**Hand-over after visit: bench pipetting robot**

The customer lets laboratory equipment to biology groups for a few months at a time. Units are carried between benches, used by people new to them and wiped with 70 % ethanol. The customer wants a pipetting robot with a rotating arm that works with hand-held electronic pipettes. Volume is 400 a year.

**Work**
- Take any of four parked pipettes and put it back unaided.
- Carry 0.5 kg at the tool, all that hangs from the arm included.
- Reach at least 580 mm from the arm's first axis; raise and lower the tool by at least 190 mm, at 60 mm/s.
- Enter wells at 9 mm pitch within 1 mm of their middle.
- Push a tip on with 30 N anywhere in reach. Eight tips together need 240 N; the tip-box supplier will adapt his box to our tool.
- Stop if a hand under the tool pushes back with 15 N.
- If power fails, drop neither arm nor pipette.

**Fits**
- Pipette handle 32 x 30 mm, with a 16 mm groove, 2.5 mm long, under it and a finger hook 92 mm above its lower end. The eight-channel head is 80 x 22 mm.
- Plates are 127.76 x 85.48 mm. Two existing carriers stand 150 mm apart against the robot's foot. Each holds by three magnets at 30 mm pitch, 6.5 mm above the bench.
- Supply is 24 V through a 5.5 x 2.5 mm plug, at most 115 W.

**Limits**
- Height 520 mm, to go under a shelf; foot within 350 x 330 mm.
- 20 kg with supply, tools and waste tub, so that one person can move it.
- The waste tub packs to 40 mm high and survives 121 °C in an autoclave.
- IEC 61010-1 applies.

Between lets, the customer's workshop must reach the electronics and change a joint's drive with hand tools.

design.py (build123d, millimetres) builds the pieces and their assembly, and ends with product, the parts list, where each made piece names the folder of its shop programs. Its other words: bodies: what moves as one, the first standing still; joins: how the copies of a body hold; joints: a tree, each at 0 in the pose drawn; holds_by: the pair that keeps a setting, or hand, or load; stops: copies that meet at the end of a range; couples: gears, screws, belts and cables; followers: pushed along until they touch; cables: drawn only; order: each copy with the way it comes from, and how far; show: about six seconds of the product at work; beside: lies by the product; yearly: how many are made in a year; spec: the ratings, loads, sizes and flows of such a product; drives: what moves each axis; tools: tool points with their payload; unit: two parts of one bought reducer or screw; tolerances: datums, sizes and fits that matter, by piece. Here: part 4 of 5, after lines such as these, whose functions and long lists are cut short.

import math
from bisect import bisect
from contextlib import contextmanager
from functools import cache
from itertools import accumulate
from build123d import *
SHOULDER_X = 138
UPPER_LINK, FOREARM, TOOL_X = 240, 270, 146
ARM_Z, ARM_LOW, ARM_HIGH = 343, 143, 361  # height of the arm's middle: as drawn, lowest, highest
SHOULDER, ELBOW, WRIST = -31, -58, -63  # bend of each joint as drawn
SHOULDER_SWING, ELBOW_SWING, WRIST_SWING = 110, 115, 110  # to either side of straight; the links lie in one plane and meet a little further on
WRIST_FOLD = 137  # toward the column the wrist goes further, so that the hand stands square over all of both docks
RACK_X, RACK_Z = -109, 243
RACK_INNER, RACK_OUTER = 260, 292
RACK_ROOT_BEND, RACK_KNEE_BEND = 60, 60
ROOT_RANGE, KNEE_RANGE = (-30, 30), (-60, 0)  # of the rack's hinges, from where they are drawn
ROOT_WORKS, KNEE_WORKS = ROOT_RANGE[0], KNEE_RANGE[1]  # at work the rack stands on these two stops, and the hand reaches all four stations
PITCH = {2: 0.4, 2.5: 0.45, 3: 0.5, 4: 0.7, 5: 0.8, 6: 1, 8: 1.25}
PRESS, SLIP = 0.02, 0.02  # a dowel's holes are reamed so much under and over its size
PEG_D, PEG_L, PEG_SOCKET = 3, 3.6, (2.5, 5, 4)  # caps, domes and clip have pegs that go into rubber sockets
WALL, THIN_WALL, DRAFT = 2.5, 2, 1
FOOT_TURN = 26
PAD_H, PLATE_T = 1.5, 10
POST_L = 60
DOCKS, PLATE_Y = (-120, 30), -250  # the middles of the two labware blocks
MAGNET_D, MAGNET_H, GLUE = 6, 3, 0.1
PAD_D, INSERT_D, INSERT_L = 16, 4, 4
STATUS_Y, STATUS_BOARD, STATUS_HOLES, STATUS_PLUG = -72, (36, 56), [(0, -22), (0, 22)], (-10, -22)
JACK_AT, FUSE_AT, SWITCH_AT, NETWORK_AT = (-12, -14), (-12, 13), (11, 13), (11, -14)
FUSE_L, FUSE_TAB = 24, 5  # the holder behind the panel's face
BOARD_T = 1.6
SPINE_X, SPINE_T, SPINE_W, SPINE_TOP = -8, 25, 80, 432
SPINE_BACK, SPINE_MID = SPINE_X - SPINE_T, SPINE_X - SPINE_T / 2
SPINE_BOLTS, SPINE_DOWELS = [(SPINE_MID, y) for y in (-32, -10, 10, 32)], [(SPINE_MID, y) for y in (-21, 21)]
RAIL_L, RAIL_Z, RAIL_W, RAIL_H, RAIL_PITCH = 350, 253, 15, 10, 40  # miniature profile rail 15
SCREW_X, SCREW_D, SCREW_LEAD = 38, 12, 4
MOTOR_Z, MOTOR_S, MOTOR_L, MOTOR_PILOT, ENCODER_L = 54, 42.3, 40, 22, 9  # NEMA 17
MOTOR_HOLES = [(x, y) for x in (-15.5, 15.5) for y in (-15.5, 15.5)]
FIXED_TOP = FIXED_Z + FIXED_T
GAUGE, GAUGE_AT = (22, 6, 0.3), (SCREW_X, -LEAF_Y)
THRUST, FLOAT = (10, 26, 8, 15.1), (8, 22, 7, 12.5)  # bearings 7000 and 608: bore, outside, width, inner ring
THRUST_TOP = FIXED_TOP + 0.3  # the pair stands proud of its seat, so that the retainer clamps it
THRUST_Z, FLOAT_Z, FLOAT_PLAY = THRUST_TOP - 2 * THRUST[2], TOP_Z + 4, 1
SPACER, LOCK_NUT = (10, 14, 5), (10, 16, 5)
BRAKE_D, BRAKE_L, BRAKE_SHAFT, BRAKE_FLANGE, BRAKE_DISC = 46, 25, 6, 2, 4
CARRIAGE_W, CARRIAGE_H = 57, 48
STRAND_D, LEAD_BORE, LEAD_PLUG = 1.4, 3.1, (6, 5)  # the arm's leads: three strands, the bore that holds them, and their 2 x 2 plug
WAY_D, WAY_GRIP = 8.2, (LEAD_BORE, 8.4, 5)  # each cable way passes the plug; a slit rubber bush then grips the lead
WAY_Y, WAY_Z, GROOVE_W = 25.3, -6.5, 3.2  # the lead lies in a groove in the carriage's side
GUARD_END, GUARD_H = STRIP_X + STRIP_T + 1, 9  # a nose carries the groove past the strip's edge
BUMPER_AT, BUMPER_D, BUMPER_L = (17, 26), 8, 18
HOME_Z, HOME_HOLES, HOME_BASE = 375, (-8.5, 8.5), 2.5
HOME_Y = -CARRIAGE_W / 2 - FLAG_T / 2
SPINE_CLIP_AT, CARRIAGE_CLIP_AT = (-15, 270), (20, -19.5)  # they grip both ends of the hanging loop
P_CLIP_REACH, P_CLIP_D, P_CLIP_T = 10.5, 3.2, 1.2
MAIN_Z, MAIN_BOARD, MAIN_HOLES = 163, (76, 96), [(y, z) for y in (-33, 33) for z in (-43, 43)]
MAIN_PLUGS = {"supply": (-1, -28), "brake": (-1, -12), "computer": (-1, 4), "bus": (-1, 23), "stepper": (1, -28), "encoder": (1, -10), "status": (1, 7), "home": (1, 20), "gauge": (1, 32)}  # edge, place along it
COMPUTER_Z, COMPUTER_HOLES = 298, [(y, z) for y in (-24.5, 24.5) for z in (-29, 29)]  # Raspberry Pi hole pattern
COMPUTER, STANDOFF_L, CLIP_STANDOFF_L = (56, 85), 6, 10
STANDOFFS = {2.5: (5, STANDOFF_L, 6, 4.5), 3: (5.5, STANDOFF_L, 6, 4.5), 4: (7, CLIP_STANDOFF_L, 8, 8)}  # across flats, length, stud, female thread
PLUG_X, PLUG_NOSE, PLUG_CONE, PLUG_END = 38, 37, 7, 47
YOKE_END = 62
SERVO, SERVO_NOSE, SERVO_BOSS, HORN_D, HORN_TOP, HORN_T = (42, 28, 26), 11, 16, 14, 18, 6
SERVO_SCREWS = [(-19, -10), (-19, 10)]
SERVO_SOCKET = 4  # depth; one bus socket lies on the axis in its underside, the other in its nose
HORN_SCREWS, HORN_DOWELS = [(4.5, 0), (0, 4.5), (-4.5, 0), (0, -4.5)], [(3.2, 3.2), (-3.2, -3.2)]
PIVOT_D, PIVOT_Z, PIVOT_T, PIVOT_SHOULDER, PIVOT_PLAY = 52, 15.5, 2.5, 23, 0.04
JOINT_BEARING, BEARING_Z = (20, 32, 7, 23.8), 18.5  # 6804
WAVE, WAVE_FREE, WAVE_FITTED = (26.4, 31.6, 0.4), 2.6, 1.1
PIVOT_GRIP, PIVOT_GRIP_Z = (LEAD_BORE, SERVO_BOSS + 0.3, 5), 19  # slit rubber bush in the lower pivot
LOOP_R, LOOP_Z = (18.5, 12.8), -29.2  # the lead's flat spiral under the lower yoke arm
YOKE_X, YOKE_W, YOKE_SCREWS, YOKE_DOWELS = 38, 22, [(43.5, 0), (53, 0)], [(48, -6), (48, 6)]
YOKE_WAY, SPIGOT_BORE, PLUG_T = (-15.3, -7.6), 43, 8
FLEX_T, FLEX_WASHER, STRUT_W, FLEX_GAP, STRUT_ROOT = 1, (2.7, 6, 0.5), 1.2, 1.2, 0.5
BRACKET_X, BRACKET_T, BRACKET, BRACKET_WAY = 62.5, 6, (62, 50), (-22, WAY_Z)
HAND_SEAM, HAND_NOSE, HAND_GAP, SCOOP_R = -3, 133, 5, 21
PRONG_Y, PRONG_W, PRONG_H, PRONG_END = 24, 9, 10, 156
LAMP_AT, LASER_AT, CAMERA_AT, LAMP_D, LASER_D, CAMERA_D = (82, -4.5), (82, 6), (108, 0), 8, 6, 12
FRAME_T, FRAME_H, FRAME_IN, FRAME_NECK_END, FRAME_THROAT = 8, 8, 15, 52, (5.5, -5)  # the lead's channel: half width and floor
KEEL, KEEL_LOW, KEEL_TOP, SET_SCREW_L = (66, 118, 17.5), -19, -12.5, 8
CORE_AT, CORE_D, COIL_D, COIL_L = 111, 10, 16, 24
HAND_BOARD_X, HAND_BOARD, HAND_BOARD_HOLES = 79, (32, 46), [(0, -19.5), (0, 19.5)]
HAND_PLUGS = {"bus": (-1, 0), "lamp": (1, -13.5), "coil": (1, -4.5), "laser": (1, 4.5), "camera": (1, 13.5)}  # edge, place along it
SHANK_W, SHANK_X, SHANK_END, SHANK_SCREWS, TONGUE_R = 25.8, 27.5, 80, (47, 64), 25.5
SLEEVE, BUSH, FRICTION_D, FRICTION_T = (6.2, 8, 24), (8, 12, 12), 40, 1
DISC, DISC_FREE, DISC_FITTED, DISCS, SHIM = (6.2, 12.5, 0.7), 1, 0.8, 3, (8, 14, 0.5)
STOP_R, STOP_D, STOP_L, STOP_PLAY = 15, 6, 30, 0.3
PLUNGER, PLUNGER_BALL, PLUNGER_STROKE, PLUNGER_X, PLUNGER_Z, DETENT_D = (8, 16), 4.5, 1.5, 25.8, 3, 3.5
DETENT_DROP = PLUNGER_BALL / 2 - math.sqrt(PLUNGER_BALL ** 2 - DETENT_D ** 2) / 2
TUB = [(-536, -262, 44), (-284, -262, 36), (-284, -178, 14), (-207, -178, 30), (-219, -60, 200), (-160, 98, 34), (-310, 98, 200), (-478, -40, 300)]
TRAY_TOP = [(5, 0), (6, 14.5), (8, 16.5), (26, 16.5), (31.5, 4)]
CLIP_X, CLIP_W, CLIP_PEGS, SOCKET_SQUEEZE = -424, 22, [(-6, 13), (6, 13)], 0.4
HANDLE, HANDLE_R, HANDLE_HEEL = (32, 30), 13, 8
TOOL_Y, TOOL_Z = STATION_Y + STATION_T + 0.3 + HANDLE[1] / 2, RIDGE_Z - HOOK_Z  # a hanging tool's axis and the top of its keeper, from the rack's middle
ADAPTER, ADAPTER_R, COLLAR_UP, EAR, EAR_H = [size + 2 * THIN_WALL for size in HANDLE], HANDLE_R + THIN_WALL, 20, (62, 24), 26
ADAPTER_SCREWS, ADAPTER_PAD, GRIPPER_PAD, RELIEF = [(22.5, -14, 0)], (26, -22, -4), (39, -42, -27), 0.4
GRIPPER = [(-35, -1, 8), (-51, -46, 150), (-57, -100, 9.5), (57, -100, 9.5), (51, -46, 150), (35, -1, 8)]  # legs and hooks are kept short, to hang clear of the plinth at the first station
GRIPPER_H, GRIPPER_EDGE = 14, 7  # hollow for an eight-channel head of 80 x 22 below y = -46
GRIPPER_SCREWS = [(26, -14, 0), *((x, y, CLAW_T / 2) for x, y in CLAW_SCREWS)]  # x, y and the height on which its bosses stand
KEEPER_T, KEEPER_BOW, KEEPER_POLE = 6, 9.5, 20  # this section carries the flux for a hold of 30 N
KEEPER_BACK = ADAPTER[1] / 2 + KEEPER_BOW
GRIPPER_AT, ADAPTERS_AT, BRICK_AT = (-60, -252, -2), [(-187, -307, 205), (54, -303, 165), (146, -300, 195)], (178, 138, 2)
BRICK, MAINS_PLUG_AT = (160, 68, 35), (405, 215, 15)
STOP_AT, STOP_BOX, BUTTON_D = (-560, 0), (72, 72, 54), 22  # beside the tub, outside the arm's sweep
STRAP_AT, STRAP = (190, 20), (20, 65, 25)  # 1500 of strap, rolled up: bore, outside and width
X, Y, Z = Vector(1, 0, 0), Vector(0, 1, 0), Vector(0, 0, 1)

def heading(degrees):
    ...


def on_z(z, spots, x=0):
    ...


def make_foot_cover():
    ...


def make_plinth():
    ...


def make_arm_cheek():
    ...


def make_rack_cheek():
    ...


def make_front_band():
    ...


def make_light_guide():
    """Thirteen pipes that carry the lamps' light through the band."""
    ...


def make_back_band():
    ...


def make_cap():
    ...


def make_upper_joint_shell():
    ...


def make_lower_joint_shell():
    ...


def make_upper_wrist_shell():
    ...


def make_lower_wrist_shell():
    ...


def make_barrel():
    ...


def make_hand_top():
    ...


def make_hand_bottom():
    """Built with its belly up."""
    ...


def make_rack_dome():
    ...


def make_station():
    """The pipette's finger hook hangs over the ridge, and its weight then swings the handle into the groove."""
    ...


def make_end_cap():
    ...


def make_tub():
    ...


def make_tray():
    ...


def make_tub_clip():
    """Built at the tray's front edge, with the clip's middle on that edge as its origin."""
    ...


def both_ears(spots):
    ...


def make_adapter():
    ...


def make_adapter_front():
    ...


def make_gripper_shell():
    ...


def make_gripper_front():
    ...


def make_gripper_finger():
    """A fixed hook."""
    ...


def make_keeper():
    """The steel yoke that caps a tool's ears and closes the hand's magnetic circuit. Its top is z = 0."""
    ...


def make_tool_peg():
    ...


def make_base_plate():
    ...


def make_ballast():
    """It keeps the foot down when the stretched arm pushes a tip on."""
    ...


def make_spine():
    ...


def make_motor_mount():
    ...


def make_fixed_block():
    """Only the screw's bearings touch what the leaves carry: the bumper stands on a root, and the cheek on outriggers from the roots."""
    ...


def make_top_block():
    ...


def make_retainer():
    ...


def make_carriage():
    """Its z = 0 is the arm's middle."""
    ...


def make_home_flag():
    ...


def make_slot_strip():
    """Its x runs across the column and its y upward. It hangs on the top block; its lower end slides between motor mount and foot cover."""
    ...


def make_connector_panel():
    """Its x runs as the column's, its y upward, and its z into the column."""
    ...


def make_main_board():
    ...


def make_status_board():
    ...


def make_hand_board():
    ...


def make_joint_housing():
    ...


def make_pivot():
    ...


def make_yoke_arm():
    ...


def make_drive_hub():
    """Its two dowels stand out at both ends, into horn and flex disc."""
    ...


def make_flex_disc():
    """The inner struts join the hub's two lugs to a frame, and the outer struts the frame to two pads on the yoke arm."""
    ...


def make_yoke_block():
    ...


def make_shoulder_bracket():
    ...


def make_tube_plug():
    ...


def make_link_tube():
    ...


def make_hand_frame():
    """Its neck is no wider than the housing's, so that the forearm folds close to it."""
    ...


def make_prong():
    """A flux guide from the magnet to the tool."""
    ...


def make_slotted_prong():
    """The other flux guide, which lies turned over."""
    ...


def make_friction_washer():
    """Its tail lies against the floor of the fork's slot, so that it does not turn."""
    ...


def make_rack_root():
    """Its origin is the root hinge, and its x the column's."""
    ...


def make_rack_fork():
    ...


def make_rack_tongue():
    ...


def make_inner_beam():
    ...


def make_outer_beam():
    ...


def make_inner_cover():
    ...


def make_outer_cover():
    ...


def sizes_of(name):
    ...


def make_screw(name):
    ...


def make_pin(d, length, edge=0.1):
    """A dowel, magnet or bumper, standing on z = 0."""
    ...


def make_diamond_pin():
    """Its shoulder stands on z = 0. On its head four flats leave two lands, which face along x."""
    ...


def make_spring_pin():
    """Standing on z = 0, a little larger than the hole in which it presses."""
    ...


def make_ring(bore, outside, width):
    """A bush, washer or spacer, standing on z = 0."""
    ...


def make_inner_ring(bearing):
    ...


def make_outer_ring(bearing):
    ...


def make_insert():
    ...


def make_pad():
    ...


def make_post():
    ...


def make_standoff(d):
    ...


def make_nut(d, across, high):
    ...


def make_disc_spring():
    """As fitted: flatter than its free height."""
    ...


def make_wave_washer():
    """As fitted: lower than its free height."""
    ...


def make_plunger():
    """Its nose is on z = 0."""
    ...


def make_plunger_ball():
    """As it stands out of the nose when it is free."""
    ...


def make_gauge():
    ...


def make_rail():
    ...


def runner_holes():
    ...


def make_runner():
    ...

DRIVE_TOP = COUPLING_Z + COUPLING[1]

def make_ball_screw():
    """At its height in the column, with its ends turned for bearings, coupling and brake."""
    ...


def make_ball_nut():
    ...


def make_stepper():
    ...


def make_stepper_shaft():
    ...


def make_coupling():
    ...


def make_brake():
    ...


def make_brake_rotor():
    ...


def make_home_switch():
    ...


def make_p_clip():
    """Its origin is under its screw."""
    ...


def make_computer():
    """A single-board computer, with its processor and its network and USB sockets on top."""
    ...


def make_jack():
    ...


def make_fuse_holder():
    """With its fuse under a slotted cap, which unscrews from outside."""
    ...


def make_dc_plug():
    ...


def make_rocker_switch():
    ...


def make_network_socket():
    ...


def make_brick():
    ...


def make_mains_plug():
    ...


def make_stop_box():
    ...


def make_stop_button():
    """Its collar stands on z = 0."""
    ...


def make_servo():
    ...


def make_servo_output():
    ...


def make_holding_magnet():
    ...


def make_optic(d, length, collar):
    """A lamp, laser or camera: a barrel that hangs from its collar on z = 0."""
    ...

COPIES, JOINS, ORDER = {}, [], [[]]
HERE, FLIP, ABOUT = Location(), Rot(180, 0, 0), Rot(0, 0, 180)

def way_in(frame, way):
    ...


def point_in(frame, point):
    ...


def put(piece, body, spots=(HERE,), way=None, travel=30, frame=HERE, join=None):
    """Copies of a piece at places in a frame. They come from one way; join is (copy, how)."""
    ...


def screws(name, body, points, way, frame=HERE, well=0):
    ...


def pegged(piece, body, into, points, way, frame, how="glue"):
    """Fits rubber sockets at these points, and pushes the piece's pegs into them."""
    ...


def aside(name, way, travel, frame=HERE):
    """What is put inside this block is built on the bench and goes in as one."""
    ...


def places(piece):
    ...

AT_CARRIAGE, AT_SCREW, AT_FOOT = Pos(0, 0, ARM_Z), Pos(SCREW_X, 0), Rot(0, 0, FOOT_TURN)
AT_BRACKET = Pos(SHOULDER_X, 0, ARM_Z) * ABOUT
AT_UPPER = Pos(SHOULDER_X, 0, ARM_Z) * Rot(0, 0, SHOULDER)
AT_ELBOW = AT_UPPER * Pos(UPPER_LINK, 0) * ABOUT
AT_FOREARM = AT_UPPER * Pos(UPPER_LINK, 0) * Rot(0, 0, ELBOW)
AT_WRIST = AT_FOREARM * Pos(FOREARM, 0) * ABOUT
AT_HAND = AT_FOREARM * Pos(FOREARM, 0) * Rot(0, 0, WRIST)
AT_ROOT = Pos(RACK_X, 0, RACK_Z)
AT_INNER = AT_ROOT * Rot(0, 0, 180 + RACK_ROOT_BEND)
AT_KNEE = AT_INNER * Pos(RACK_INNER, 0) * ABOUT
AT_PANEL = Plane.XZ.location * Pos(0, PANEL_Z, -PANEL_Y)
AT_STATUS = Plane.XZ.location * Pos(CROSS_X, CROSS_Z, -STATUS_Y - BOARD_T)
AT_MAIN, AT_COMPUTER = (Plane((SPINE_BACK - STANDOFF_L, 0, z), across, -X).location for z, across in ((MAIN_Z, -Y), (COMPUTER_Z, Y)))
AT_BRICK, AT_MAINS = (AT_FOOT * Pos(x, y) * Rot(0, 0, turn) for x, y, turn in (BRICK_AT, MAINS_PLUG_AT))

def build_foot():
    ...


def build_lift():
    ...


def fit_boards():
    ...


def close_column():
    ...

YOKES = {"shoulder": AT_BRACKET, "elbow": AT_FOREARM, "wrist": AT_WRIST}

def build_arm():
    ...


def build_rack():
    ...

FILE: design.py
def lying(place, deep, low, radius):
    """A tool on its back: on the edge of its keeper's bow, and on its round lower end, which is so deep and so low."""
    reach = Vector(KEEPER_BACK - deep + radius, low - radius)
    tilt = math.degrees(math.acos(radius / reach.length) - math.atan2(reach.Y, reach.X))
    return AT_FOOT * Pos(*place[:2]) * Rot(0, 0, place[2]) * Rot(tilt - 90, 0, 0) * Pos(0, -KEEPER_BACK, KEEPER_T)


def build_tool(name, frame, shells, spots, fingers=False):
    """The keeper stays on the back half. The front half is screwed on once the pipette lies in the back."""
    front, back = (frame * side * Pos(0, 0, -KEEPER_T) * Plane.XZ.location for side in (HERE, ABOUT))
    with aside(name, Z, 30):
        shell = put(shells[0], "frame", [back])
        with aside(f"{name} keeper", Y, 30, frame):
            keeper = put("Keeper", "frame", [frame], join=(shell, "glue"))
            put("Tool peg", "frame", [Pos(x, 0) for x in (-PRONG_Y, PRONG_Y)], -Z, 20, frame, (keeper, "press"))
        if fingers:
            put("Gripper finger", "frame", [HERE, Rot(0, 180, 0)], Z, 10, front)
        put(shells[1], "frame", way=Z, travel=20, frame=front)
        screws("TAPPING 2.2x9.5", "frame", [(x, y, foot + THIN_WALL) for x, y, foot in both_ears(spots)], Z, back, 12)


def lay_out_bench():
    tray = put("Tray", "frame", [AT_FOOT], Z)
    pegged("Tub clip", "frame", tray, on_z(TRAY_TOP[2][1], CLIP_PEGS), Z, AT_FOOT * Pos(CLIP_X, TUB[0][1]), "press")
    put("Tub", "frame", [AT_FOOT], Z, join=(tray, "rests"))
    build_tool("gripper", lying(GRIPPER_AT, GRIPPER_H, -GRIPPER[2][1] - 0.5, GRIPPER_EDGE), ("Gripper shell", "Gripper front"), GRIPPER_SCREWS, True)
    for k, place in enumerate(ADAPTERS_AT):
        build_tool(f"adapter {k + 1}", lying(place, ADAPTER[1] / 2, EAR_H - 0.5, HANDLE_HEEL + THIN_WALL), ("Adapter", "Adapter front"), ADAPTER_SCREWS)
    put("Power brick", "frame", [AT_BRICK], Z)
    put("Mains plug", "frame", [AT_MAINS], Z)
    box = put("Stop box", "frame", [AT_FOOT * Pos(*STOP_AT)], Z)
    put("Stop button", "frame", [AT_FOOT * Pos(*STOP_AT, STOP_BOX[2])], Z, 15, join=(box, "press"))
    put("Strap", "frame", [AT_FOOT * Pos(*STRAP_AT)], Z)
    put("Supply plug", "frame", [Pos(*JACK_AT) * FLIP], -Z, 12, AT_PANEL, ("Supply socket-1", "press"))  # the socket's spring contact holds it


build_foot()
with aside("lift", Z, 100):
    build_lift()
    fit_boards()
screws("ISO10642 M6x25", "frame", on_z(PAD_H, SPINE_BOLTS), -Z)
close_column()
build_arm()
build_rack()
lay_out_bench()

if __name__ == "__main__":
    assembly = Compound(children=[
        places("Base plate")[0] * make_base_plate(),  # Base plate-1
        *[place * make_pad() for place in places("Pad")],  # Pad
        *[place * make_pin(MAGNET_D, MAGNET_H, 0.03) for place in places("Docking magnet")],  # Docking magnet
        places("Diamond pin")[0] * make_diamond_pin(),  # Diamond pin-1
        *[place * make_post() for place in places("Post")],  # Post
        places("Ballast")[0] * make_ballast(),  # Ballast-1
        places("Foot cover")[0] * make_foot_cover(),  # Foot cover-1
        *[place * make_insert() for place in places("Insert")],  # Insert
        places("Plinth")[0] * make_plinth(),  # Plinth-1
        places("Spine")[0] * make_spine(),  # Spine-1
        places("Rack root")[0] * make_rack_root(),  # Rack root-1
        *[place * make_ring(BUSH[0] + 0.03, BUSH[1] + 2 * PRESS, BUSH[2]) for place in places("Hinge bush")],  # Hinge bush
        places("Rail")[0] * make_rail(),  # Rail-1
        *[place * make_runner() for place in places("Runner")],  # Runner
        places("Home switch")[0] * make_home_switch(),  # Home switch-1
        places("Carriage")[0] * make_carriage(),  # Carriage-1
        *[place * make_ring(*WAY_GRIP) for place in places("Cable bush")],  # Cable bush
        *[place * make_ring(*PIVOT_GRIP) for place in places("Cable grip")],  # Cable grip
        places("Hand bush")[0] * make_ring(*WAY_GRIP[:2], FRAME_T),  # Hand bush-1
        places("Standoff M4")[0] * make_standoff(4),  # Standoff M4-1
        *[place * make_p_clip() for place in places("Cable clip")],  # Cable clip
        places("Home flag")[0] * make_home_flag(),  # Home flag-1
        places("Fixed block")[0] * make_fixed_block(),  # Fixed block-1
        places("Strain gauge")[0] * make_gauge(),  # Strain gauge-1
        *[place * make_inner_ring(THRUST) for place in places("Thrust bearing inner ring")],  # Thrust bearing inner ring
        *[place * make_outer_ring(THRUST) for place in places("Thrust bearing outer ring")],  # Thrust bearing outer ring
        places("Retainer")[0] * make_retainer(),  # Retainer-1
        *[place * make_pin(BUMPER_D, BUMPER_L) for place in places("Bumper")],  # Bumper
        places("Ball screw")[0] * make_ball_screw(),  # Ball screw-1
        places("Ball nut")[0] * make_ball_nut(),  # Ball nut-1
        places("Bearing spacer")[0] * make_ring(*SPACER),  # Bearing spacer-1
        places("Lock nut")[0] * make_nut(*LOCK_NUT),  # Lock nut-1
        places("Stepper")[0] * make_stepper(),  # Stepper-1
        places("Stepper shaft")[0] * make_stepper_shaft(),  # Stepper shaft-1
        places("Coupling")[0] * make_coupling(),  # Coupling-1
        places("Motor mount")[0] * make_motor_mount(),  # Motor mount-1
        places("Top block")[0] * make_top_block(),  # Top block-1
        places("Floating bearing inner ring")[0] * make_inner_ring(FLOAT),  # Floating bearing inner ring-1
        places("Floating bearing outer ring")[0] * make_outer_ring(FLOAT),  # Floating bearing outer ring-1
        places("Brake")[0] * make_brake(),  # Brake-1
        places("Brake rotor")[0] * make_brake_rotor(),  # Brake rotor-1
        *[place * make_standoff(3) for place in places("Standoff M3")],  # Standoff M3
        places("Main board")[0] * make_main_board(),  # Main board-1
        *[place * make_standoff(2.5) for place in places("Standoff M2.5")],  # Standoff M2.5
        places("Computer")[0] * make_computer(),  # Computer-1
        places("Slot strip")[0] * make_slot_strip(),  # Slot strip-1
        places("Arm cheek")[0] * make_arm_cheek(),  # Arm cheek-1
        places("Front band")[0] * make_front_band(),  # Front band-1
        places("Light guide")[0] * make_light_guide(),  # Light guide-1
        places("Status board")[0] * make_status_board(),  # Status board-1
        places("Back band")[0] * make_back_band(),  # Back band-1
        places("Connector panel")[0] * make_connector_panel(),  # Connector panel-1
        places("Supply socket")[0] * make_jack(),  # Supply socket-1
        places("Fuse holder")[0] * make_fuse_holder(),  # Fuse holder-1
        *[place * make_nut(12, 14, 4.3) for place in places("Socket nut")],  # Socket nut
        places("Main switch")[0] * make_rocker_switch(),  # Main switch-1
        places("Network socket")[0] * make_network_socket(),  # Network socket-1
        places("Rack cheek")[0] * make_rack_cheek(),  # Rack cheek-1
        *[place * make_ring(*PEG_SOCKET) for place in places("Peg socket")],  # Peg socket
        *[place * make_cap() for place in places("Cap")],  # Cap
        places("Shoulder bracket")[0] * make_shoulder_bracket(),  # Shoulder bracket-1
        *[place * make_yoke_arm() for place in places("Yoke arm")],  # Yoke arm
        *[place * make_joint_housing() for place in places("Joint housing")],  # Joint housing
        *[place * make_servo() for place in places("Servo")],  # Servo
        *[place * make_servo_output() for place in places("Servo output")],  # Servo output
        *[place * make_pivot() for place in places("Pivot")],  # Pivot
        *[place * make_inner_ring(JOINT_BEARING) for place in places("Joint bearing inner ring")],  # Joint bearing inner ring
        *[place * make_outer_ring(JOINT_BEARING) for place in places("Joint bearing outer ring")],  # Joint bearing outer ring
        *[place * make_wave_washer() for place in places("Wave washer")],  # Wave washer
        *[place * make_ring(*WAVE[:2], WAVE_FITTED) for place in places("Bearing shim")],  # Bearing shim
        *[place * make_barrel() for place in places("Barrel")],  # Barrel
        *[place * make_tube_plug() for place in places("Tube plug")],  # Tube plug
        *[place * make_drive_hub() for place in places("Drive hub")],  # Drive hub
        *[place * make_ring(*FLEX_WASHER) for place in places("Disc washer")],  # Disc washer
        *[place * make_flex_disc() for place in places("Flex disc")],  # Flex disc
        *[place * make_upper_joint_shell() for place in places("Upper joint shell")],  # Upper joint shell
        *[place * make_lower_joint_shell() for place in places("Lower joint shell")],  # Lower joint shell
        places("Upper wrist shell")[0] * make_upper_wrist_shell(),  # Upper wrist shell-1
        places("Lower wrist shell")[0] * make_lower_wrist_shell(),  # Lower wrist shell-1
        *[place * make_link_tube() for place in places("Link tube")],  # Link tube
        *[place * make_yoke_block() for place in places("Yoke block")],  # Yoke block
        places("Hand frame")[0] * make_hand_frame(),  # Hand frame-1
        places("Lamp")[0] * make_optic(LAMP_D, 22, 1),  # Lamp-1
        places("Laser")[0] * make_optic(LASER_D, 22, 1),  # Laser-1
        places("Camera")[0] * make_optic(CAMERA_D, 18, 2),  # Camera-1
        places("Prong")[0] * make_prong(),  # Prong-1
        places("Slotted prong")[0] * make_slotted_prong(),  # Slotted prong-1
        places("Holding magnet")[0] * make_holding_magnet(),  # Holding magnet-1
        places("Hand board")[0] * make_hand_board(),  # Hand board-1
        places("Hand top")[0] * make_hand_top(),  # Hand top-1
        places("Hand bottom")[0] * make_hand_bottom(),  # Hand bottom-1
        places("Inner beam")[0] * make_inner_beam(),  # Inner beam-1
        places("Inner cover")[0] * make_inner_cover(),  # Inner cover-1
        *[place * make_rack_fork() for place in places("Rack fork")],  # Rack fork
        *[place * make_spring_pin() for place in places("Spring pin")],  # Spring pin
        *[place * make_station() for place in places("Station")],  # Station
        *[place * make_plunger() for place in places("Plunger")],  # Plunger
        *[place * make_plunger_ball() for place in places("Plunger ball")],  # Plunger ball
        *[place * make_friction_washer() for place in places("Friction washer")],  # Friction washer
        *[place * make_ring(*SLEEVE) for place in places("Hinge sleeve")],  # Hinge sleeve
        *[place * make_ring(*SHIM) for place in places("Shim")],  # Shim
        *[place * make_disc_spring() for place in places("Disc spring")],  # Disc spring
        *[place * make_nut(6, 10, 5.2) for place in places("Hinge nut")],  # Hinge nut
        *[place * make_rack_dome() for place in places("Rack dome")],  # Rack dome
        places("Outer beam")[0] * make_outer_beam(),  # Outer beam-1
        places("Outer cover")[0] * make_outer_cover(),  # Outer cover-1
        places("Rack tongue")[0] * make_rack_tongue(),  # Rack tongue-1
        places("End cap")[0] * make_end_cap(),  # End cap-1
        places("Tray")[0] * make_tray(),  # Tray-1
        places("Tub clip")[0] * make_tub_clip(),  # Tub clip-1
        places("Tub")[0] * make_tub(),  # Tub-1
        places("Gripper shell")[0] * make_gripper_shell(),  # Gripper shell-1
        places("Gripper front")[0] * make_gripper_front(),  # Gripper front-1
        *[place * make_gripper_finger() for place in places("Gripper finger")],  # Gripper finger
        *[place * make_adapter() for place in places("Adapter")],  # Adapter
        *[place * make_adapter_front() for place in places("Adapter front")],  # Adapter front
        *[place * make_keeper() for place in places("Keeper")],  # Keeper
        *[place * make_tool_peg() for place in places("Tool peg")],  # Tool peg
        places("Power brick")[0] * make_brick(),  # Power brick-1
        places("Mains plug")[0] * make_mains_plug(),  # Mains plug-1
        places("Supply plug")[0] * make_dc_plug(),  # Supply plug-1
        places("Stop box")[0] * make_stop_box(),  # Stop box-1
        places("Stop button")[0] * make_stop_button(),  # Stop button-1
        places("Strap")[0] * make_ring(*STRAP),  # Strap-1
        *[place * make_pin(2, 14) for place in places("Dowel 2x14")],  # Dowel 2x14
        *[place * make_pin(3, 6) for place in places("Dowel 3x6")],  # Dowel 3x6
        *[place * make_pin(3, 8) for place in places("Dowel 3x8")],  # Dowel 3x8
        *[place * make_pin(4, 10) for place in places("Dowel 4x10")],  # Dowel 4x10
        *[place * make_pin(4, 12) for place in places("Dowel 4x12")],  # Dowel 4x12
        *[place * make_pin(6, 20) for place in places("Dowel 6x20")],  # Dowel 6x20
        *[place * make_pin(6, 30) for place in places("Dowel 6x30")],  # Dowel 6x30
        *[place * make_screw("ISO10642 M2.5x6") for place in places("Screw ISO10642 M2.5x6")],  # Screw ISO10642 M2.5x6
        *[place * make_screw("ISO10642 M3x16") for place in places("Screw ISO10642 M3x16")],  # Screw ISO10642 M3x16
        *[place * make_screw("ISO10642 M3x25") for place in places("Screw ISO10642 M3x25")],  # Screw ISO10642 M3x25
        *[place * make_screw("ISO10642 M3x8") for place in places("Screw ISO10642 M3x8")],  # Screw ISO10642 M3x8
        *[place * make_screw("ISO10642 M4x16") for place in places("Screw ISO10642 M4x16")],  # Screw ISO10642 M4x16
        *[place * make_screw("ISO10642 M6x25") for place in places("Screw ISO10642 M6x25")],  # Screw ISO10642 M6x25
        *[place * make_screw("ISO4026 M3x8") for place in places("Screw ISO4026 M3x8")],  # Screw ISO4026 M3x8
        *[place * make_screw("ISO4762 M2.5x5") for place in places("Screw ISO4762 M2.5x5")],  # Screw ISO4762 M2.5x5
        *[place * make_screw("ISO4762 M2x16") for place in places("Screw ISO4762 M2x16")],  # Screw ISO4762 M2x16
        *[place * make_screw("ISO4762 M2x6") for place in places("Screw ISO4762 M2x6")],  # Screw ISO4762 M2x6
        *[place * make_screw("ISO4762 M3x10") for place in places("Screw ISO4762 M3x10")],  # Screw ISO4762 M3x10
        *[place * make_screw("ISO4762 M3x12") for place in places("Screw ISO4762 M3x12")],  # Screw ISO4762 M3x12
        *[place * make_screw("ISO4762 M3x14") for place in places("Screw ISO4762 M3x14")],  # Screw ISO4762 M3x14
        *[place * make_screw("ISO4762 M3x16") for place in places("Screw ISO4762 M3x16")],  # Screw ISO4762 M3x16
        *[place * make_screw("ISO4762 M3x30") for place in places("Screw ISO4762 M3x30")],  # Screw ISO4762 M3x30
        *[place * make_screw("ISO4762 M3x5") for place in places("Screw ISO4762 M3x5")],  # Screw ISO4762 M3x5
        *[place * make_screw("ISO4762 M4x20") for place in places("Screw ISO4762 M4x20")],  # Screw ISO4762 M4x20
        *[place * make_screw("ISO4762 M4x25") for place in places("Screw ISO4762 M4x25")],  # Screw ISO4762 M4x25
        *[place * make_screw("ISO4762 M5x35") for place in places("Screw ISO4762 M5x35")],  # Screw ISO4762 M5x35
        *[place * make_screw("ISO7380 M2.5x8") for place in places("Screw ISO7380 M2.5x8")],  # Screw ISO7380 M2.5x8
        *[place * make_screw("ISO7380 M3x10") for place in places("Screw ISO7380 M3x10")],  # Screw ISO7380 M3x10
        *[place * make_screw("ISO7380 M3x6") for place in places("Screw ISO7380 M3x6")],  # Screw ISO7380 M3x6
        *[place * make_screw("ISO7380 M3x8") for place in places("Screw ISO7380 M3x8")],  # Screw ISO7380 M3x8
        *[place * make_screw("ISO7380 M4x10") for place in places("Screw ISO7380 M4x10")],  # Screw ISO7380 M4x10
        *[place * make_screw("ISO7380 M4x16") for place in places("Screw ISO7380 M4x16")],  # Screw ISO7380 M4x16
        *[place * make_screw("ISO7380 M4x8") for place in places("Screw ISO7380 M4x8")],  # Screw ISO7380 M4x8
        *[place * make_screw("ISO7380 M6x35") for place in places("Screw ISO7380 M6x35")],  # Screw ISO7380 M6x35
        *[place * make_screw("TAPPING 2.2x13") for place in places("Screw TAPPING 2.2x13")],  # Screw TAPPING 2.2x13
        *[place * make_screw("TAPPING 2.2x16") for place in places("Screw TAPPING 2.2x16")],  # Screw TAPPING 2.2x16
        *[place * make_screw("TAPPING 2.2x6.5") for place in places("Screw TAPPING 2.2x6.5")],  # Screw TAPPING 2.2x6.5
        *[place * make_screw("TAPPING 2.2x9.5") for place in places("Screw TAPPING 2.2x9.5")],  # Screw TAPPING 2.2x9.5
        *[place * make_screw("TAPPING 2.9x13") for place in places("Screw TAPPING 2.9x13")],  # Screw TAPPING 2.9x13
        *[place * make_screw("TAPPING 2.9x9.5") for place in places("Screw TAPPING 2.9x9.5")],  # Screw TAPPING 2.9x9.5
    ])

WHITE, GREY, BLACK, BRIGHT = "white plastic", "#b9b7ab plastic", "black plastic", "aluminium"
ALLOY, SHELL, STAINLESS = "aluminium 6061-T6", "PC-ABS V0", "stainless steel 304"
MADE = [
    (STAINLESS, "stainless steel", ["Base plate", "Connector panel", "Retainer", "Home flag", "Gripper finger"]),
    (SHELL, WHITE, ["Foot cover", "Arm cheek", "Rack cheek", "Barrel", "Upper joint shell", "Lower joint shell", "Upper wrist shell", "Lower wrist shell", "Hand top", "Hand bottom", "Rack dome", "End cap", "Gripper shell", "Gripper front", "Adapter", "Adapter front"]),
    (SHELL, GREY, ["Plinth", "Front band", "Back band", "Cap", "Station"]),
    (SHELL, BLACK, ["Tub clip"]),
    ("ABS", WHITE, ["Inner cover", "Outer cover"]),
    ("PC", "clear", ["Light guide"]),
    ("PP", WHITE, ["Tray"]),
    ("silicone", "#c9c7b8 plastic", ["Tub"]),
    (ALLOY, "black anodised", ["Spine", "Motor mount", "Top block", "Carriage", "Slot strip", "Shoulder bracket", "Link tube", "Hand frame", "Rack tongue"]),
    ("aluminium 7075-T6", "black anodised", ["Fixed block"]),
    ("mild steel S235", "zinc steel", ["Ballast"]),
    ("aluminium 6063-T6", "black anodised", ["Inner beam", "Outer beam"]),
    (ALLOY, BRIGHT, ["Joint housing", "Yoke arm", "Drive hub", "Yoke block"]),
    (ALLOY, "white paint", ["Tube plug", "Rack root"]),
    ("aluminium 7075-T6", "white paint", ["Rack fork"]),
    ("stainless steel 303", "stainless steel", ["Pivot", "Tool peg"]),
    ("stainless spring steel 301", "stainless steel", ["Flex disc"]),
    ("stainless steel 430", "white paint", ["Prong", "Slotted prong", "Keeper"]),  # it is magnetic, and its bare poles and bores do not rust
    ("acetal (POM)", BLACK, ["Friction washer"]),
    ("FR4", "green", ["Main board", "Status board", "Hand board"]),
]


def thread(d, start, way, length, male=False, pitch=None):
    return {"male": male, "d": d, "pitch": pitch or PITCH[d], "from": list(start), "to": list(Vector(start) + way * length)}


def unit(name, material, finish, grams, *threads):
    return {"bought": name, "material": material, "finish": finish, "grams": grams} | ({"threads": list(threads)} if threads else {})


RAIL_UNIT = f"profile rail and carriage miniature 15, standard, {RAIL_L} long, 4.61 kN"
SCREW_UNIT = f"ball screw and nut 12 x 4, thread {FLOAT_Z - THRUST_TOP:.0f} long, 8.8 kN"
STEPPER_UNIT = "NEMA stepper motor 17, 42 x 40, D shaft 5, 0.42 N m, 1.7 A, with 1000-line encoder"
BRAKE_UNIT = "spring-applied brake 0.5 N m, 24 V 6 W, bore 6, 46 x 25, with flange"
SERVO_UNIT = "bus servo actuator 24 V, 1 A at peak, brushless, steel spur gearbox 200:1, 14-bit output encoder, RS-485, 3.4 N m"
THRUST_UNIT = "angular contact ball bearing 7000, 10 x 26 x 8"
PLUNGER_UNIT = "ball plunger M8 x 16, slot, steel, 15 to 30 N"
JACK_UNIT = "power inlet 24 V 5 A for a 5.5 x 2.5 plug, neck M12 x 1"
STOP_UNIT = "latching stop button in a box 72 x 72 x 54, turn to release, one break contact 24 V DC 6 A"
BOUGHT = {
    **{name: {"bought": name.removeprefix("Screw "), "finish": "stainless steel"} for name in COPIES if name.startswith("Screw ")},
    **{name: unit(f"hardened dowel pin {d:g} m6 x {length:g}, steel, ISO 8734", "hardened steel, 60 HRC", "ground steel", round(0.0062 * d * d * length, 2))
       for name in COPIES if name.startswith("Dowel ") for d, length in [sizes_of(name)]},
    **{f"{name} {ring} ring": {"bought": size} for name, size in (("Joint bearing", "BEARING 6804"), ("Floating bearing", "BEARING 608")) for ring in ("inner", "outer")},
    "Pad": {"bought": f"FOOT {PAD_D}x{PAD_H}"},
    "Docking magnet": {"bought": f"MAGNET {MAGNET_D}x{MAGNET_H}"},
    "Insert": {"bought": f"INSERT M3x{INSERT_L}"},
    "Disc washer": {"bought": "ISO7089 M2.5", "finish": "stainless steel"},
    "Lock nut": {"bought": "ISO4035 M10x1"},
    "Hinge nut": {"bought": "ISO4032 M6"},
    "Diamond pin": unit("diamond locating pin DIN 6321 C, head 6 g6 x 12, shank 4 n6 x 6, hardened and ground", "hardened steel, 60 HRC", "ground steel", 2.1),
    "Spring pin": unit("slotted spring pin ISO 8752 3 x 10, heavy duty, 6.32 kN", "spring steel", "oiled spring steel", 0.326) | {"flexible": True},
    "Hinge sleeve": unit("spacer sleeve 6.2 x 8 x 24, steel, ground", "steel", "ground steel", 3.8),
    "Shim": unit("shim ring 8 x 14 x 0.5, steel, DIN 988", "steel", "bright steel", 0.4),
    "Disc spring": unit(f"disc spring DIN 2093 A, 12.5 x 6.2 x 0.7, 660 N, free height {DISC_FREE}", "spring steel 51CrV4", "blackened steel", 0.5),
    "Peg socket": unit("rubber sleeve 2.5 x 5 x 4, 60 Shore A", "rubber NBR", "black rubber", 0.1),
    "Cable bush": unit("slit rubber cable bush 3.1 x 8.4 x 5, 60 Shore A", "rubber NBR", "black rubber", 0.3),
    "Hand bush": unit("slit rubber cable bush 3.1 x 8.4 x 8, 60 Shore A", "rubber NBR", "black rubber", 0.5),
    "Cable grip": unit("slit rubber cable bush 3.1 x 16.3 x 5, 60 Shore A", "rubber NBR", "black rubber", 1.2),
    "Wave washer": unit(f"wave spring washer 31.6 x 26.4 x 0.4, free height {WAVE_FREE}, 50 N", "spring steel", "bright steel", 0.7) | {"flexible": True},
    "Bearing shim": unit("bearing shim ring 26.4 x 31.6 x 1.1, steel, chosen in steps of 0.05", "steel", "ground steel", 2),
    "Plunger": unit(PLUNGER_UNIT, "mild steel", "blackened steel", 4.79, thread(PLUNGER[0], (0, 0, -PLUNGER[1]), Z, PLUNGER[1], True)),
    "Plunger ball": unit(PLUNGER_UNIT, "hardened steel", "ground steel", 0.372),
    "Strain gauge": unit("foil strain gauge 22 x 6, full bridge for a double-bending beam, grids 16 apart, 1000 ohm, 3.3 V, with leads", "polyimide", "copper", 0.1),
    "Post": unit("hexagon standoff M4 x 60, female-female, 7 across flats, brass", "brass", "brass", 20, thread(4, (0, 0, 0), Z, 10), thread(4, (0, 0, POST_L), -Z, 10)),
    **{f"Standoff M{d}": unit(f"male-female hexagon standoff M{d} x {length} + {stud}, {across} across flats, brass", "brass", "brass", round(0.006 * across * across * length, 1),
                              thread(d, (0, 0, -0.7), -Z, stud - 0.7, True), thread(d, (0, 0, length), -Z, female)) for d, (across, length, stud, female) in STANDOFFS.items()},
    "Hinge bush": unit("sintered bronze bush 8 x 12 x 12", "sintered bronze SINT-A50, oil-soaked", "bronze", 5),
    "Rail": unit(RAIL_UNIT, "bearing steel", "ground steel", 371),
    "Runner": unit(RAIL_UNIT, "bearing steel", "ground steel", 59, *(thread(3, point, -Z, 4) for point in runner_holes())),
    "Ball screw": unit(SCREW_UNIT, "bearing steel", "bright steel", 275, thread(10, (0, 0, DRIVE_TOP), Z, 9, True, 1)),
    "Ball nut": unit(SCREW_UNIT, "bearing steel", "grey steel", 137),
    "Thrust bearing inner ring": unit(THRUST_UNIT, "bearing steel", "ground steel", 6),
    "Thrust bearing outer ring": unit(THRUST_UNIT, "bearing steel", "ground steel", 13),
    "Bearing spacer": unit("spacer sleeve 10 x 14 x 5, steel", "steel", "ground steel", 3),
    "Coupling": unit("beam coupling 19 x 25, bores 5 and 8, with clamp hubs", "aluminium", "aluminium", 15),
    "Stepper": unit(STEPPER_UNIT, "laminated steel", "black paint", 295, *(thread(3, point, -Z, 4.5) for point in on_z(0, MOTOR_HOLES))),
    "Stepper shaft": unit(STEPPER_UNIT, "stainless steel 303", "ground steel", 6),
    "Brake": unit(BRAKE_UNIT, "mild steel S235", "zinc steel", 200),
    "Brake rotor": unit(BRAKE_UNIT, "steel hub, aluminium disc with linings", "black linings", 13),
    "Bumper": unit("rubber bumper 8 x 18, 70 Shore A", "rubber NBR", "black rubber", 1),
    "Home switch": unit("slotted optical switch 3.3 V, slot 4", "PC", BLACK, 1.5),
    "Cable clip": unit("cable clamp for one screw M4, bore 3.2, polyamide", "pa6", BLACK, 0.6),
    "Computer": unit("single-board computer 85 x 56, 5 V 2.5 A, with Ethernet, Wi-Fi and Bluetooth", "FR4", "green plastic", 46),
    "Supply socket": unit(JACK_UNIT, "pa6, glass-filled", BLACK, 2.6, thread(12, (0, 0, 0), -Z, 14, True, 1)),
    "Fuse holder": unit("panel fuse holder 5 x 20, neck M12 x 1, with a slow fuse 5 A", "pa6, glass-filled", BLACK, 5, thread(12, (0, 0, 0), -Z, 12, True, 1)),
    "Socket nut": unit("panel nut M12 x 1, 14 across flats", "brass, nickel-plated", "nickel", 2, thread(12, (0, 0, 0), Z, 4.3, pitch=1)),
    "Main switch": unit("round rocker switch, hole 20, on-off, 6 A 250 V", "pa6", BLACK, 5.7),

    "Network socket": unit("RJ45 snap-in panel socket", "PC", BLACK, 8),
    "Supply plug": unit("DC plug 5.5 x 2.5 on the power supply's lead", "PVC", BLACK, 6),
    "Power brick": unit("desktop power supply 230 V to 24 V, 5 A, 120 W, class II", "PC", BLACK, 560),
    "Mains plug": unit("Euro plug 2.5 A 250 V on the power supply's mains lead", "PVC", BLACK, 20),
    "Stop box": unit(STOP_UNIT, "PC", "yellow plastic", 110),
    "Stop button": unit(STOP_UNIT, "PC", "red plastic", 60),
    "Strap": unit("hook-and-loop strap with buckle 25 x 1500, polyamide", "pa6", BLACK, 60),
    "Servo": unit(SERVO_UNIT, "aluminium", "black paint", 78, *(thread(2.5, point, -Z, 5) for point in on_z(PIVOT_Z, SERVO_SCREWS))),
    "Servo output": unit(SERVO_UNIT, "steel", "bright steel", 5, *(thread(2, point, -Z, HORN_T - 0.3) for point in on_z(HORN_TOP, HORN_SCREWS))),
    "Holding magnet": unit("permanent holding magnet 10 x 30 with release coil, 24 V 4 W", "steel and copper", "copper", 38),
    "Lamp": unit("white LED lamp module 8 x 22, 5 V 60 mA", "aluminium", "aluminium", 3),
    "Laser": unit("laser diode module 6 x 22, 650 nm, class 1, 5 V 20 mA", "brass", "brass", 4),
    "Camera": unit("JPEG camera module with 12 mm lens barrel, RS-485, 5 V 150 mA", "aluminium", BLACK, 9),
}

# ---- Cables
SIGNAL_D, WIRE_D, LEAD_D, CORD_D, MAINS_D = 1.5, 1.8, 0.9, 4.5, 6
STRANDS, STRAND_BEND = ("red plastic", "black plastic", "blue plastic"), 5.2  # 24 V and 0 V, 0.34 mm2 each, and a twisted RS-485 pair of 0.08 mm2; all fine-wire


def leg(body, points, frame=HERE):
    return [(body, Vector(point_in(frame, point))) for point in points]


def course(corners, radius):
    """(body, point, way) along a line round corners (body, point), each of them an arc."""
    points = [point for _, point in corners]
    ways = [(b - a).normalized() for a, b in zip(points, points[1:])]
    through = [(corners[0][0], points[0], ways[0])]
    for (body, point), a, b in zip(corners[1:], ways, ways[1:]):
        half = math.radians(a.get_angle(b)) / 2
        middle = point + (b - a).normalized() * radius * (1 / math.cos(half) - 1) if half > 0.02 else point
        arc = [(point - a * radius * math.tan(half), a), (middle, (a + b).normalized()), (point + b * radius * math.tan(half), b)]
        through += [(body, spot, way) for spot, way in (arc if half > 0.3 else arc[1:2]) if (spot - through[-1][1]).length > 1]
    return [*through, (corners[-1][0], points[-1], ways[-1])]


def laid(d, finish, through):
    return {"d": d, "finish": finish, "through": [[body, point_in(HERE, spot), way_in(HERE, way)] for body, spot, way in through]}


def cable(d, finish, corners, radius=None):
    """Its bends have a little over three diameters' radius."""
    return laid(d, finish, course(corners, radius or 3.05 * d))


def bus_lead(corners):
    """Three loose strands without a jacket, side by side round a middle line."""
    middle = course(corners, STRAND_BEND)
    across = [Plane(middle[0][1], z_dir=middle[0][2]).x_dir * (STRAND_D / math.sqrt(3))]
    for (*_, a), (*_, b) in zip(middle, middle[1:]):
        across.append(across[-1] - (a + b) * (across[-1].dot(b) / (1 + a.dot(b))))
    return [laid(STRAND_D, finish, [(body, spot + off * turn.X + way.cross(off) * turn.Y, way) for (body, spot, way), off in zip(middle, across)])
            for finish, turn in zip(STRANDS, map(heading, (0, 120, 240)))]


def from_main(plug, out, *points, lift=0, beside=0):
    """From a socket of the main board straight out to y = out, and on."""
    side, along = MAIN_PLUGS[plug]
    x, y, z = point_in(AT_MAIN, (side * (MAIN_BOARD[0] / 2 - 4), along + beside, BOARD_T + 3 + lift))
    return leg("frame", [(x, y, z), (x, out, z), *points])


def from_hand(plug, *points, beside=0):
    side, along = HAND_PLUGS[plug]
    x, z = HAND_BOARD_X + side * HAND_BOARD[0] / 2, HAND_SEAM + STANDOFF_L + BOARD_T + 2.2
    return leg("hand", [(x + 4 * (side < 0), along + beside, z), (x + (5 if side > 0 else -8.5), along + beside, z), *points], AT_HAND)


def hanging_loop():
    """Down through the clip on the spine, up through the carriage's clip, along its groove and out through the bracket."""
    # The loop is 200 long, enough for the carriage's lowest place. It rolls as the carriage moves, but is drawn with a fixed bend
    lift, low = P_CLIP_D / 2 + P_CLIP_T, 215
    down, up = Vector(SPINE_CLIP_AT[0] - P_CLIP_REACH, SPINE_W / 2 + lift, low), Vector(CARRIAGE_CLIP_AT[0] - P_CLIP_REACH, CARRIAGE_W / 2 + CLIP_STANDOFF_L + lift, low)
    bend = [(down + up) / 2 + (down - up) / 2 * turn.X - Z * (up - down).length / 2 * turn.Y for turn in map(heading, range(30, 180, 30))]
    return (leg("frame", [(down.X, down.Y, SPINE_CLIP_AT[1] + 30), down + Z * 10, down, *bend[:3]]) + leg("carriage", [*bend[3:], up, up + Z * 10])
            + leg("carriage", [(up.X, up.Y, WAY_Z), (up.X, WAY_Y, WAY_Z), (GUARD_END, WAY_Y, WAY_Z)], AT_CARRIAGE)
            + leg("carriage", [(BRACKET_X + BRACKET_T + 0.5, *BRACKET_WAY), (BRACKET_X - 2.5, *BRACKET_WAY)], AT_BRACKET))


def through_joint(joint):
    """From the yoke's bush down beside its post, round the spiral under its lower arm, and up through the pivot's grip into the servo."""
    # The spiral, 125 long, winds and unwinds by a third of a turn and takes the whole swing by bending; it is drawn fixed
    yoke_body, body = {"shoulder": ("carriage", "upper arm"), "elbow": ("forearm", "upper arm"), "wrist": ("forearm", "hand")}[joint]
    (outer, inner), beside = LOOP_R, -YOKE_W / 2 - 2.6
    spiral = [heading(-90 - 30 * k) * (outer + (inner - outer) * k / 13) + Z * LOOP_Z for k in range(14)]
    outside = [(54.5, beside, -7.6), (41, beside, -15.5), (27, beside, -24.6), (18, -14, LOOP_Z), (9, -17, LOOP_Z), *spiral, (-11.7, -7, LOOP_Z), (-9, 0, LOOP_Z), (0, 0, LOOP_Z)]
    return leg(yoke_body, outside, YOKES[joint]) + leg(body, [(0, 0, -PIVOT_GRIP_Z), (0, 0, PIVOT_Z - SERVO[2] + SERVO_SOCKET - 1)], YOKES[joint])


def through_neck(body, frame, end):
    return leg(body, [(SERVO_NOSE - SERVO_SOCKET + 1, 0, 0), (end, 0, 0)], frame)


def through_upper_link():
    """It snakes, so that 50 can be drawn out to plug a servo in outside its housing."""
    waves = [(UPPER_LINK / 2 + 21 * k, 16 * (-1) ** k, 0) for k in range(-2, 3)]
    return through_neck("upper arm", AT_UPPER, PLUG_END + 10) + leg("upper arm", waves, AT_UPPER) + through_neck("upper arm", AT_ELBOW, PLUG_END + 10)[::-1]


def through_forearm():
    elbow, wrist = (leg("forearm", [(x, *YOKE_WAY) for x in (YOKE_END - 2, YOKE_END + 8)], frame) for frame in (AT_FOREARM, AT_WRIST))
    return elbow + wrist[::-1]


def behind_panel(spot, up, *depths):
    return leg("frame", [(spot[0], spot[1] + up, depth) for depth in depths], AT_PANEL)


COMPUTER_TOP, COMPUTER_X = COMPUTER_Z + COMPUTER[1] - COMPUTER_HOLES[-1][1] - 3.5, SPINE_BACK - STANDOFF_L - BOARD_T
STATUS_SOCKET = leg("frame", [(*STATUS_PLUG, depth) for depth in (-18, -5)], AT_STATUS)
PAIR = ((-1, "red plastic"), (1, "black plastic"))
STOP_BACK = STOP_AT[1] + STOP_BOX[1] / 2
TO_STOP = [(30, 146, 3), (10, 146, 3), (-260, 146, 3), *((STOP_AT[0] + 12, y, z) for y, z in ((146, 3), (STOP_BACK + 54, 3), (STOP_BACK + 12, 6), (STOP_BACK, 6)))]
FROM_STOP = [*((STOP_AT[0] - 12, y, z) for y, z in ((STOP_BACK, 6), (STOP_BACK + 12, 6), (STOP_BACK + 54, 3), (170, 3))), (-260, 170, 3), (-20, 170, 3)]
CABLES = [
    cable(MAINS_D, "black rubber", leg("frame", [(BRICK[0] / 2, 0, 16), (BRICK[0] / 2 + 40, 0, 16), (BRICK[0] / 2 + 80, 20, 3)], AT_BRICK) + leg("frame", [(-35, 0, 6), (0, 0, 6.85)], AT_MAINS), 40),
    cable(CORD_D, "black rubber", leg("frame", [(-BRICK[0] / 2, 0, 17), (-BRICK[0] / 2 - 30, 0, 17)], AT_BRICK) + leg("frame", TO_STOP, AT_FOOT)),
    cable(CORD_D, "black rubber", leg("frame", FROM_STOP, AT_FOOT) + leg("frame", [(-45, 141, 36)]) + behind_panel(JACK_AT, 0, -39, -24)),
    cable(WIRE_D, "red plastic", behind_panel(JACK_AT, 0, 18.5, 36) + behind_panel(FUSE_AT, -3, 36, FUSE_L + FUSE_TAB)),
    cable(WIRE_D, "red plastic", behind_panel(FUSE_AT, 3, FUSE_L + FUSE_TAB, 37) + behind_panel(SWITCH_AT, -3.5, 30, 22)),
    cable(WIRE_D, "red plastic", from_main("supply", 59, (-20, 59, 146), lift=-1) + behind_panel(SWITCH_AT, 3.5, 31, 22)),
    cable(WIRE_D, "black plastic", from_main("supply", 52, lift=2) + behind_panel(JACK_AT, 4, 27, 18.5)),
    cable(3, "black plastic", from_main("stepper", -58, (20, -58, 135), (24, -47, 85), (24, -47, 24), (24, -MOTOR_S / 2, 24))),
    cable(2.2, "grey plastic", from_main("encoder", -54, (24, -54, 153), (32, -47, 85), (SCREW_X, -45, 12.7), (SCREW_X, -18, 12.7))),
    *(cable(LEAD_D, finish, from_main("home", -49 - k, (SPINE_X + 1.2, -51 - k, 250), (SPINE_X + 1.2, -51 - k, HOME_Z + k), (SPINE_X + 1.2, HOME_Y - 11, HOME_Z + k), beside=-k))
      for k, finish in (*PAIR, (0, "yellow plastic"))),
    cable(2, "grey plastic", from_main("status", -56) + STATUS_SOCKET),
    *(cable(LEAD_D, finish, from_main("brake", 67 + k, (-44, 67 + k, 340), (SCREW_X, 48 + k, 428 + k), (SCREW_X, BRAKE_D / 2, 428 + k), beside=-k)) for k, finish in PAIR),
    cable(3, "black plastic", from_main("computer", 60, (COMPUTER_X - 1.5, 60, 320), (COMPUTER_X - 1.5, COMPUTER[0] / 2 - 3, 320))),
    cable(4, "grey plastic", leg("frame", [(COMPUTER_X - 6.5, -18, COMPUTER_TOP), (COMPUTER_X - 6.5, -18, 385), (-40, 76, 385), (20, 76, 200), (NETWORK_AT[0], 54, 150)]) + behind_panel(NETWORK_AT, 0, 36, 22)),
    cable(SIGNAL_D, "white plastic", from_main("gauge", -46, (1, -46, 160), (1, -34, 130), (1, -34, FIXED_TOP + 1), (GAUGE_AT[0] - GAUGE[0] / 2 + 1, -31.5, FIXED_TOP + 1))),
    *bus_lead(from_main("bus", 51, (-44, 51, SPINE_CLIP_AT[1] + 30)) + hanging_loop() + through_joint("shoulder")),
    *bus_lead(through_upper_link()),
    *bus_lead(through_joint("elbow")[::-1] + through_forearm() + through_joint("wrist")),
    *bus_lead(through_neck("hand", AT_HAND, PLUG_X + FRAME_T + 2) + from_hand("bus")[::-1]),
    cable(SIGNAL_D, "blue plastic", from_hand("camera", (100, 13, KEEL_TOP + 1.5), (CAMERA_AT[0] - 4, 7, KEEL_TOP + 1.5))),
    *(cable(LEAD_D, finish, from_hand(plug, (100, 1.5 * y + k, -3), (x, y + k, -3), (x, y + k, KEEL_TOP + 3), beside=k)) for plug, (x, y) in (("lamp", LAMP_AT), ("laser", LASER_AT)) for k, finish in PAIR),
    *(cable(LEAD_D, finish, from_hand("coil", (CORE_AT - 6.5, HAND_PLUGS["coil"][1] + k, 7), beside=k)) for k, finish in PAIR),
]


def reach(tool, way):
    """The joints' values that put the tool's axis on a point, with the hand heading this way."""
    wrist = tool - heading(way) * TOOL_X - X * SHOULDER_X
    elbow = -math.degrees(math.acos((wrist.length ** 2 - UPPER_LINK ** 2 - FOREARM ** 2) / (2 * UPPER_LINK * FOREARM)))
    bent = X * UPPER_LINK + heading(elbow) * FOREARM
    shoulder = math.degrees(math.atan2(wrist.Y, wrist.X) - math.atan2(bent.Y, bent.X))
    return {"shoulder": round(shoulder - SHOULDER, 2), "elbow": round(elbow - ELBOW, 2), "wrist": round((way - shoulder - elbow + 180) % 360 - 180 - WRIST, 2)}


def at_station(x, out):
    """Square before a station of the outer beam, so far out from its tool, with the rack on its working stops."""
    way = 180 + RACK_ROOT_BEND + ROOT_WORKS + RACK_KNEE_BEND + KNEE_WORKS
    knee = X * RACK_X + heading(180 + RACK_ROOT_BEND + ROOT_WORKS) * RACK_INNER
    return reach(knee + heading(way) * x + heading(way + 90) * (TOOL_Y + out), way - 90)


def at_dock(x):
    """Square over the plate on a dock."""
    return reach(heading(FOOT_TURN) * x + heading(FOOT_TURN + 90) * PLATE_Y, FOOT_TURN + 90)


TAKE = RACK_Z + TOOL_Z - HAND_SEAM - ARM_Z  # the lift at which the prongs lie on the keeper of a tool in the rack
BALL_OUT = TONGUE_R - PLUNGER_X + PLUNGER_STROKE  # how far a plunger's ball can still come out when it lies on the rim


def dowel_holes(d, spots, heights, zone):
    """What a piece's drawing asks of its dowel holes."""
    return {"general": "ISO 2768-mK", "features": [{"at": list(point), "d": d, "size": "H7", "position": zone} for z in heights for point in on_z(z, spots)]}


product = {
    "name": "Pipetting robot",
    "yearly": 400,
    "pieces": {name: {"folder": name.lower().replace(" ", "_"), "material": material, "finish": finish} for material, finish, names in MADE for name in names} | BOUGHT,
    "bodies": {body: [f"{piece}-{k + 1}" for piece, copies in COPIES.items() for k, (on, _) in enumerate(copies) if on == body]
               for body in ("frame", "screw", "carriage", "upper arm", "forearm", "hand", "inner rack", "outer rack", "root ball", "knee ball")},
    "joins": JOINS,
    "joints": [
        # these ranges are what the links and covers allow
        {"name": "lift", "type": "slide", "on": "frame", "moves": "carriage", "at": [SPINE_X + RAIL_H, 0, ARM_Z], "axis": [0, 0, 1], "range": [ARM_LOW - ARM_Z, ARM_HIGH - ARM_Z]},
        {"name": "lift screw", "type": "hinge", "on": "frame", "moves": "screw", "at": [SCREW_X, 0, FIXED_TOP], "axis": [0, 0, 1]},
        *({"name": name, "type": "hinge", "on": on, "moves": moves, "at": point_in(YOKES[name], (0, 0, 0)), "axis": [0, 0, 1], "range": [-fold - bend, swing - bend]}
          for name, on, moves, bend, fold, swing in (("shoulder", "carriage", "upper arm", SHOULDER, SHOULDER_SWING, SHOULDER_SWING), ("elbow", "upper arm", "forearm", ELBOW, ELBOW_SWING, ELBOW_SWING),
                                                     ("wrist", "forearm", "hand", WRIST, WRIST_FOLD, WRIST_SWING))),
        *({"name": name, "type": "hinge", "on": on, "moves": moves, "at": point_in(frame, (0, 0, 0)), "axis": [0, 0, 1], "range": list(ends), "holds_by": holders}
          for name, on, moves, frame, ends, holders in (("rack root", "frame", "inner rack", AT_ROOT, ROOT_RANGE, ["Friction washer-1", "Rack root-1"]),
                                                        ("rack knee", "inner rack", "outer rack", AT_KNEE, KNEE_RANGE, ["Friction washer-3", "Rack tongue-1"]))),
        *({"name": f"{hinge} detent", "type": "slide", "on": "inner rack", "moves": f"{hinge} ball", "at": point_in(frame, (PLUNGER_X, 0, PLUNGER_Z)), "axis": way_in(frame, X),
           "range": [round(drop - BALL_OUT + end, 2) for end in (0, PLUNGER_STROKE)]} for hinge, frame, drop in (("root", AT_INNER, 0), ("knee", AT_KNEE, DETENT_DROP))),
    ],
    "followers": [{"joint": f"{hinge} detent", "between": [f"Plunger ball-{k}", tongue], "toward": -1} for k, hinge, tongue in ((1, "root", "Rack root-1"), (2, "knee", "Rack tongue-1"))],
    "stops": [
        {"joint": "lift", "at": ARM_LOW - ARM_Z, "between": ["Carriage-1", "Bumper-1"]},
        {"joint": "lift", "at": ARM_HIGH - ARM_Z, "between": ["Carriage-1", "Bumper-2"]},
        *({"joint": joint, "at": end, "between": [f"Dowel {STOP_D}x{STOP_L}-{k}", tongue]}
          for k, joint, tongue, ends in ((1, "rack root", "Rack root-1", ROOT_RANGE), (2, "rack knee", "Rack tongue-1", KNEE_RANGE)) for end in ends),
    ],
    "couples": [{"follows": "lift screw", "drive": "lift", "ratio": -360 / SCREW_LEAD, "between": ["Ball screw-1", "Ball nut-1"], "unit": True}],
    "drives": [
        {"joint": "lift", "by": ["Stepper-1", "Stepper shaft-1"], "rated": 150, "peak": 300, "speed": 60, "brake": True},
        *({"joint": joint, "by": [f"Servo-{k}", f"Servo output-{k}"], "rated": 1.2, "peak": 3.4, "speed": speed} for k, joint, speed in ((1, "shoulder", 90), (2, "elbow", 120), (3, "wrist", 180))),
    ],
    "tools": [{"on": "Prong-1", "at": point_in(AT_HAND, (TOOL_X, 0, HAND_SEAM)), "payload_kg": 0.5}],
    # Supply: the brick gives 24 V 5 A to the socket, through the stop button in its lead; button and rocker switch each cut all of it. The 5 A fuse lies between the two, in the panel, and is changed from outside.
    # 24 V, lift: two DRV8870 bridges (3.6 A peak) drive the stepper's phases at 1.7 A through J5; they take 0.6 A.
    # 24 V, brake: 0.25 A through a 0.5 A resettable fuse, a low-side switch and J4. Without power the brake holds.
    # 24 V, arm: 3.2 A at peak through a high-side switch and J2. Over 3.8 A a latching breaker opens the switch within a few milliseconds; the controller reads its current and its fault.
    #   Four leads run from J2 to the shoulder's servo, from servo to servo, each with its own driver and encoder and 1 A at peak, and on to the hand board.
    # 5 V 3 A, from the main board's converter (0.6 A of the 24 V): computer (J3, with its serial line), and green and red status lamps (J8, 0.5 A resettable fuse).
    # 3.3 V 0.2 A, from a linear regulator: controller, the lift's encoder (J6), home switch (J7) and strain gauge (J9).
    #   By the gauge the controller doses the 30 N that fit a tip, and stops the lift when anything else pushes on it with 10 N; it takes its zero before each move, and meets tips at 5 mm/s.
    # Hand board: a 0.5 A resettable fuse, then its own 5 V 0.5 A for lamp, laser, camera (J5, on the bus) and the Hall sensor that finds the tool;
    #   a low-side switch gives the release coil 24 V 0.17 A.
    "cables": CABLES,
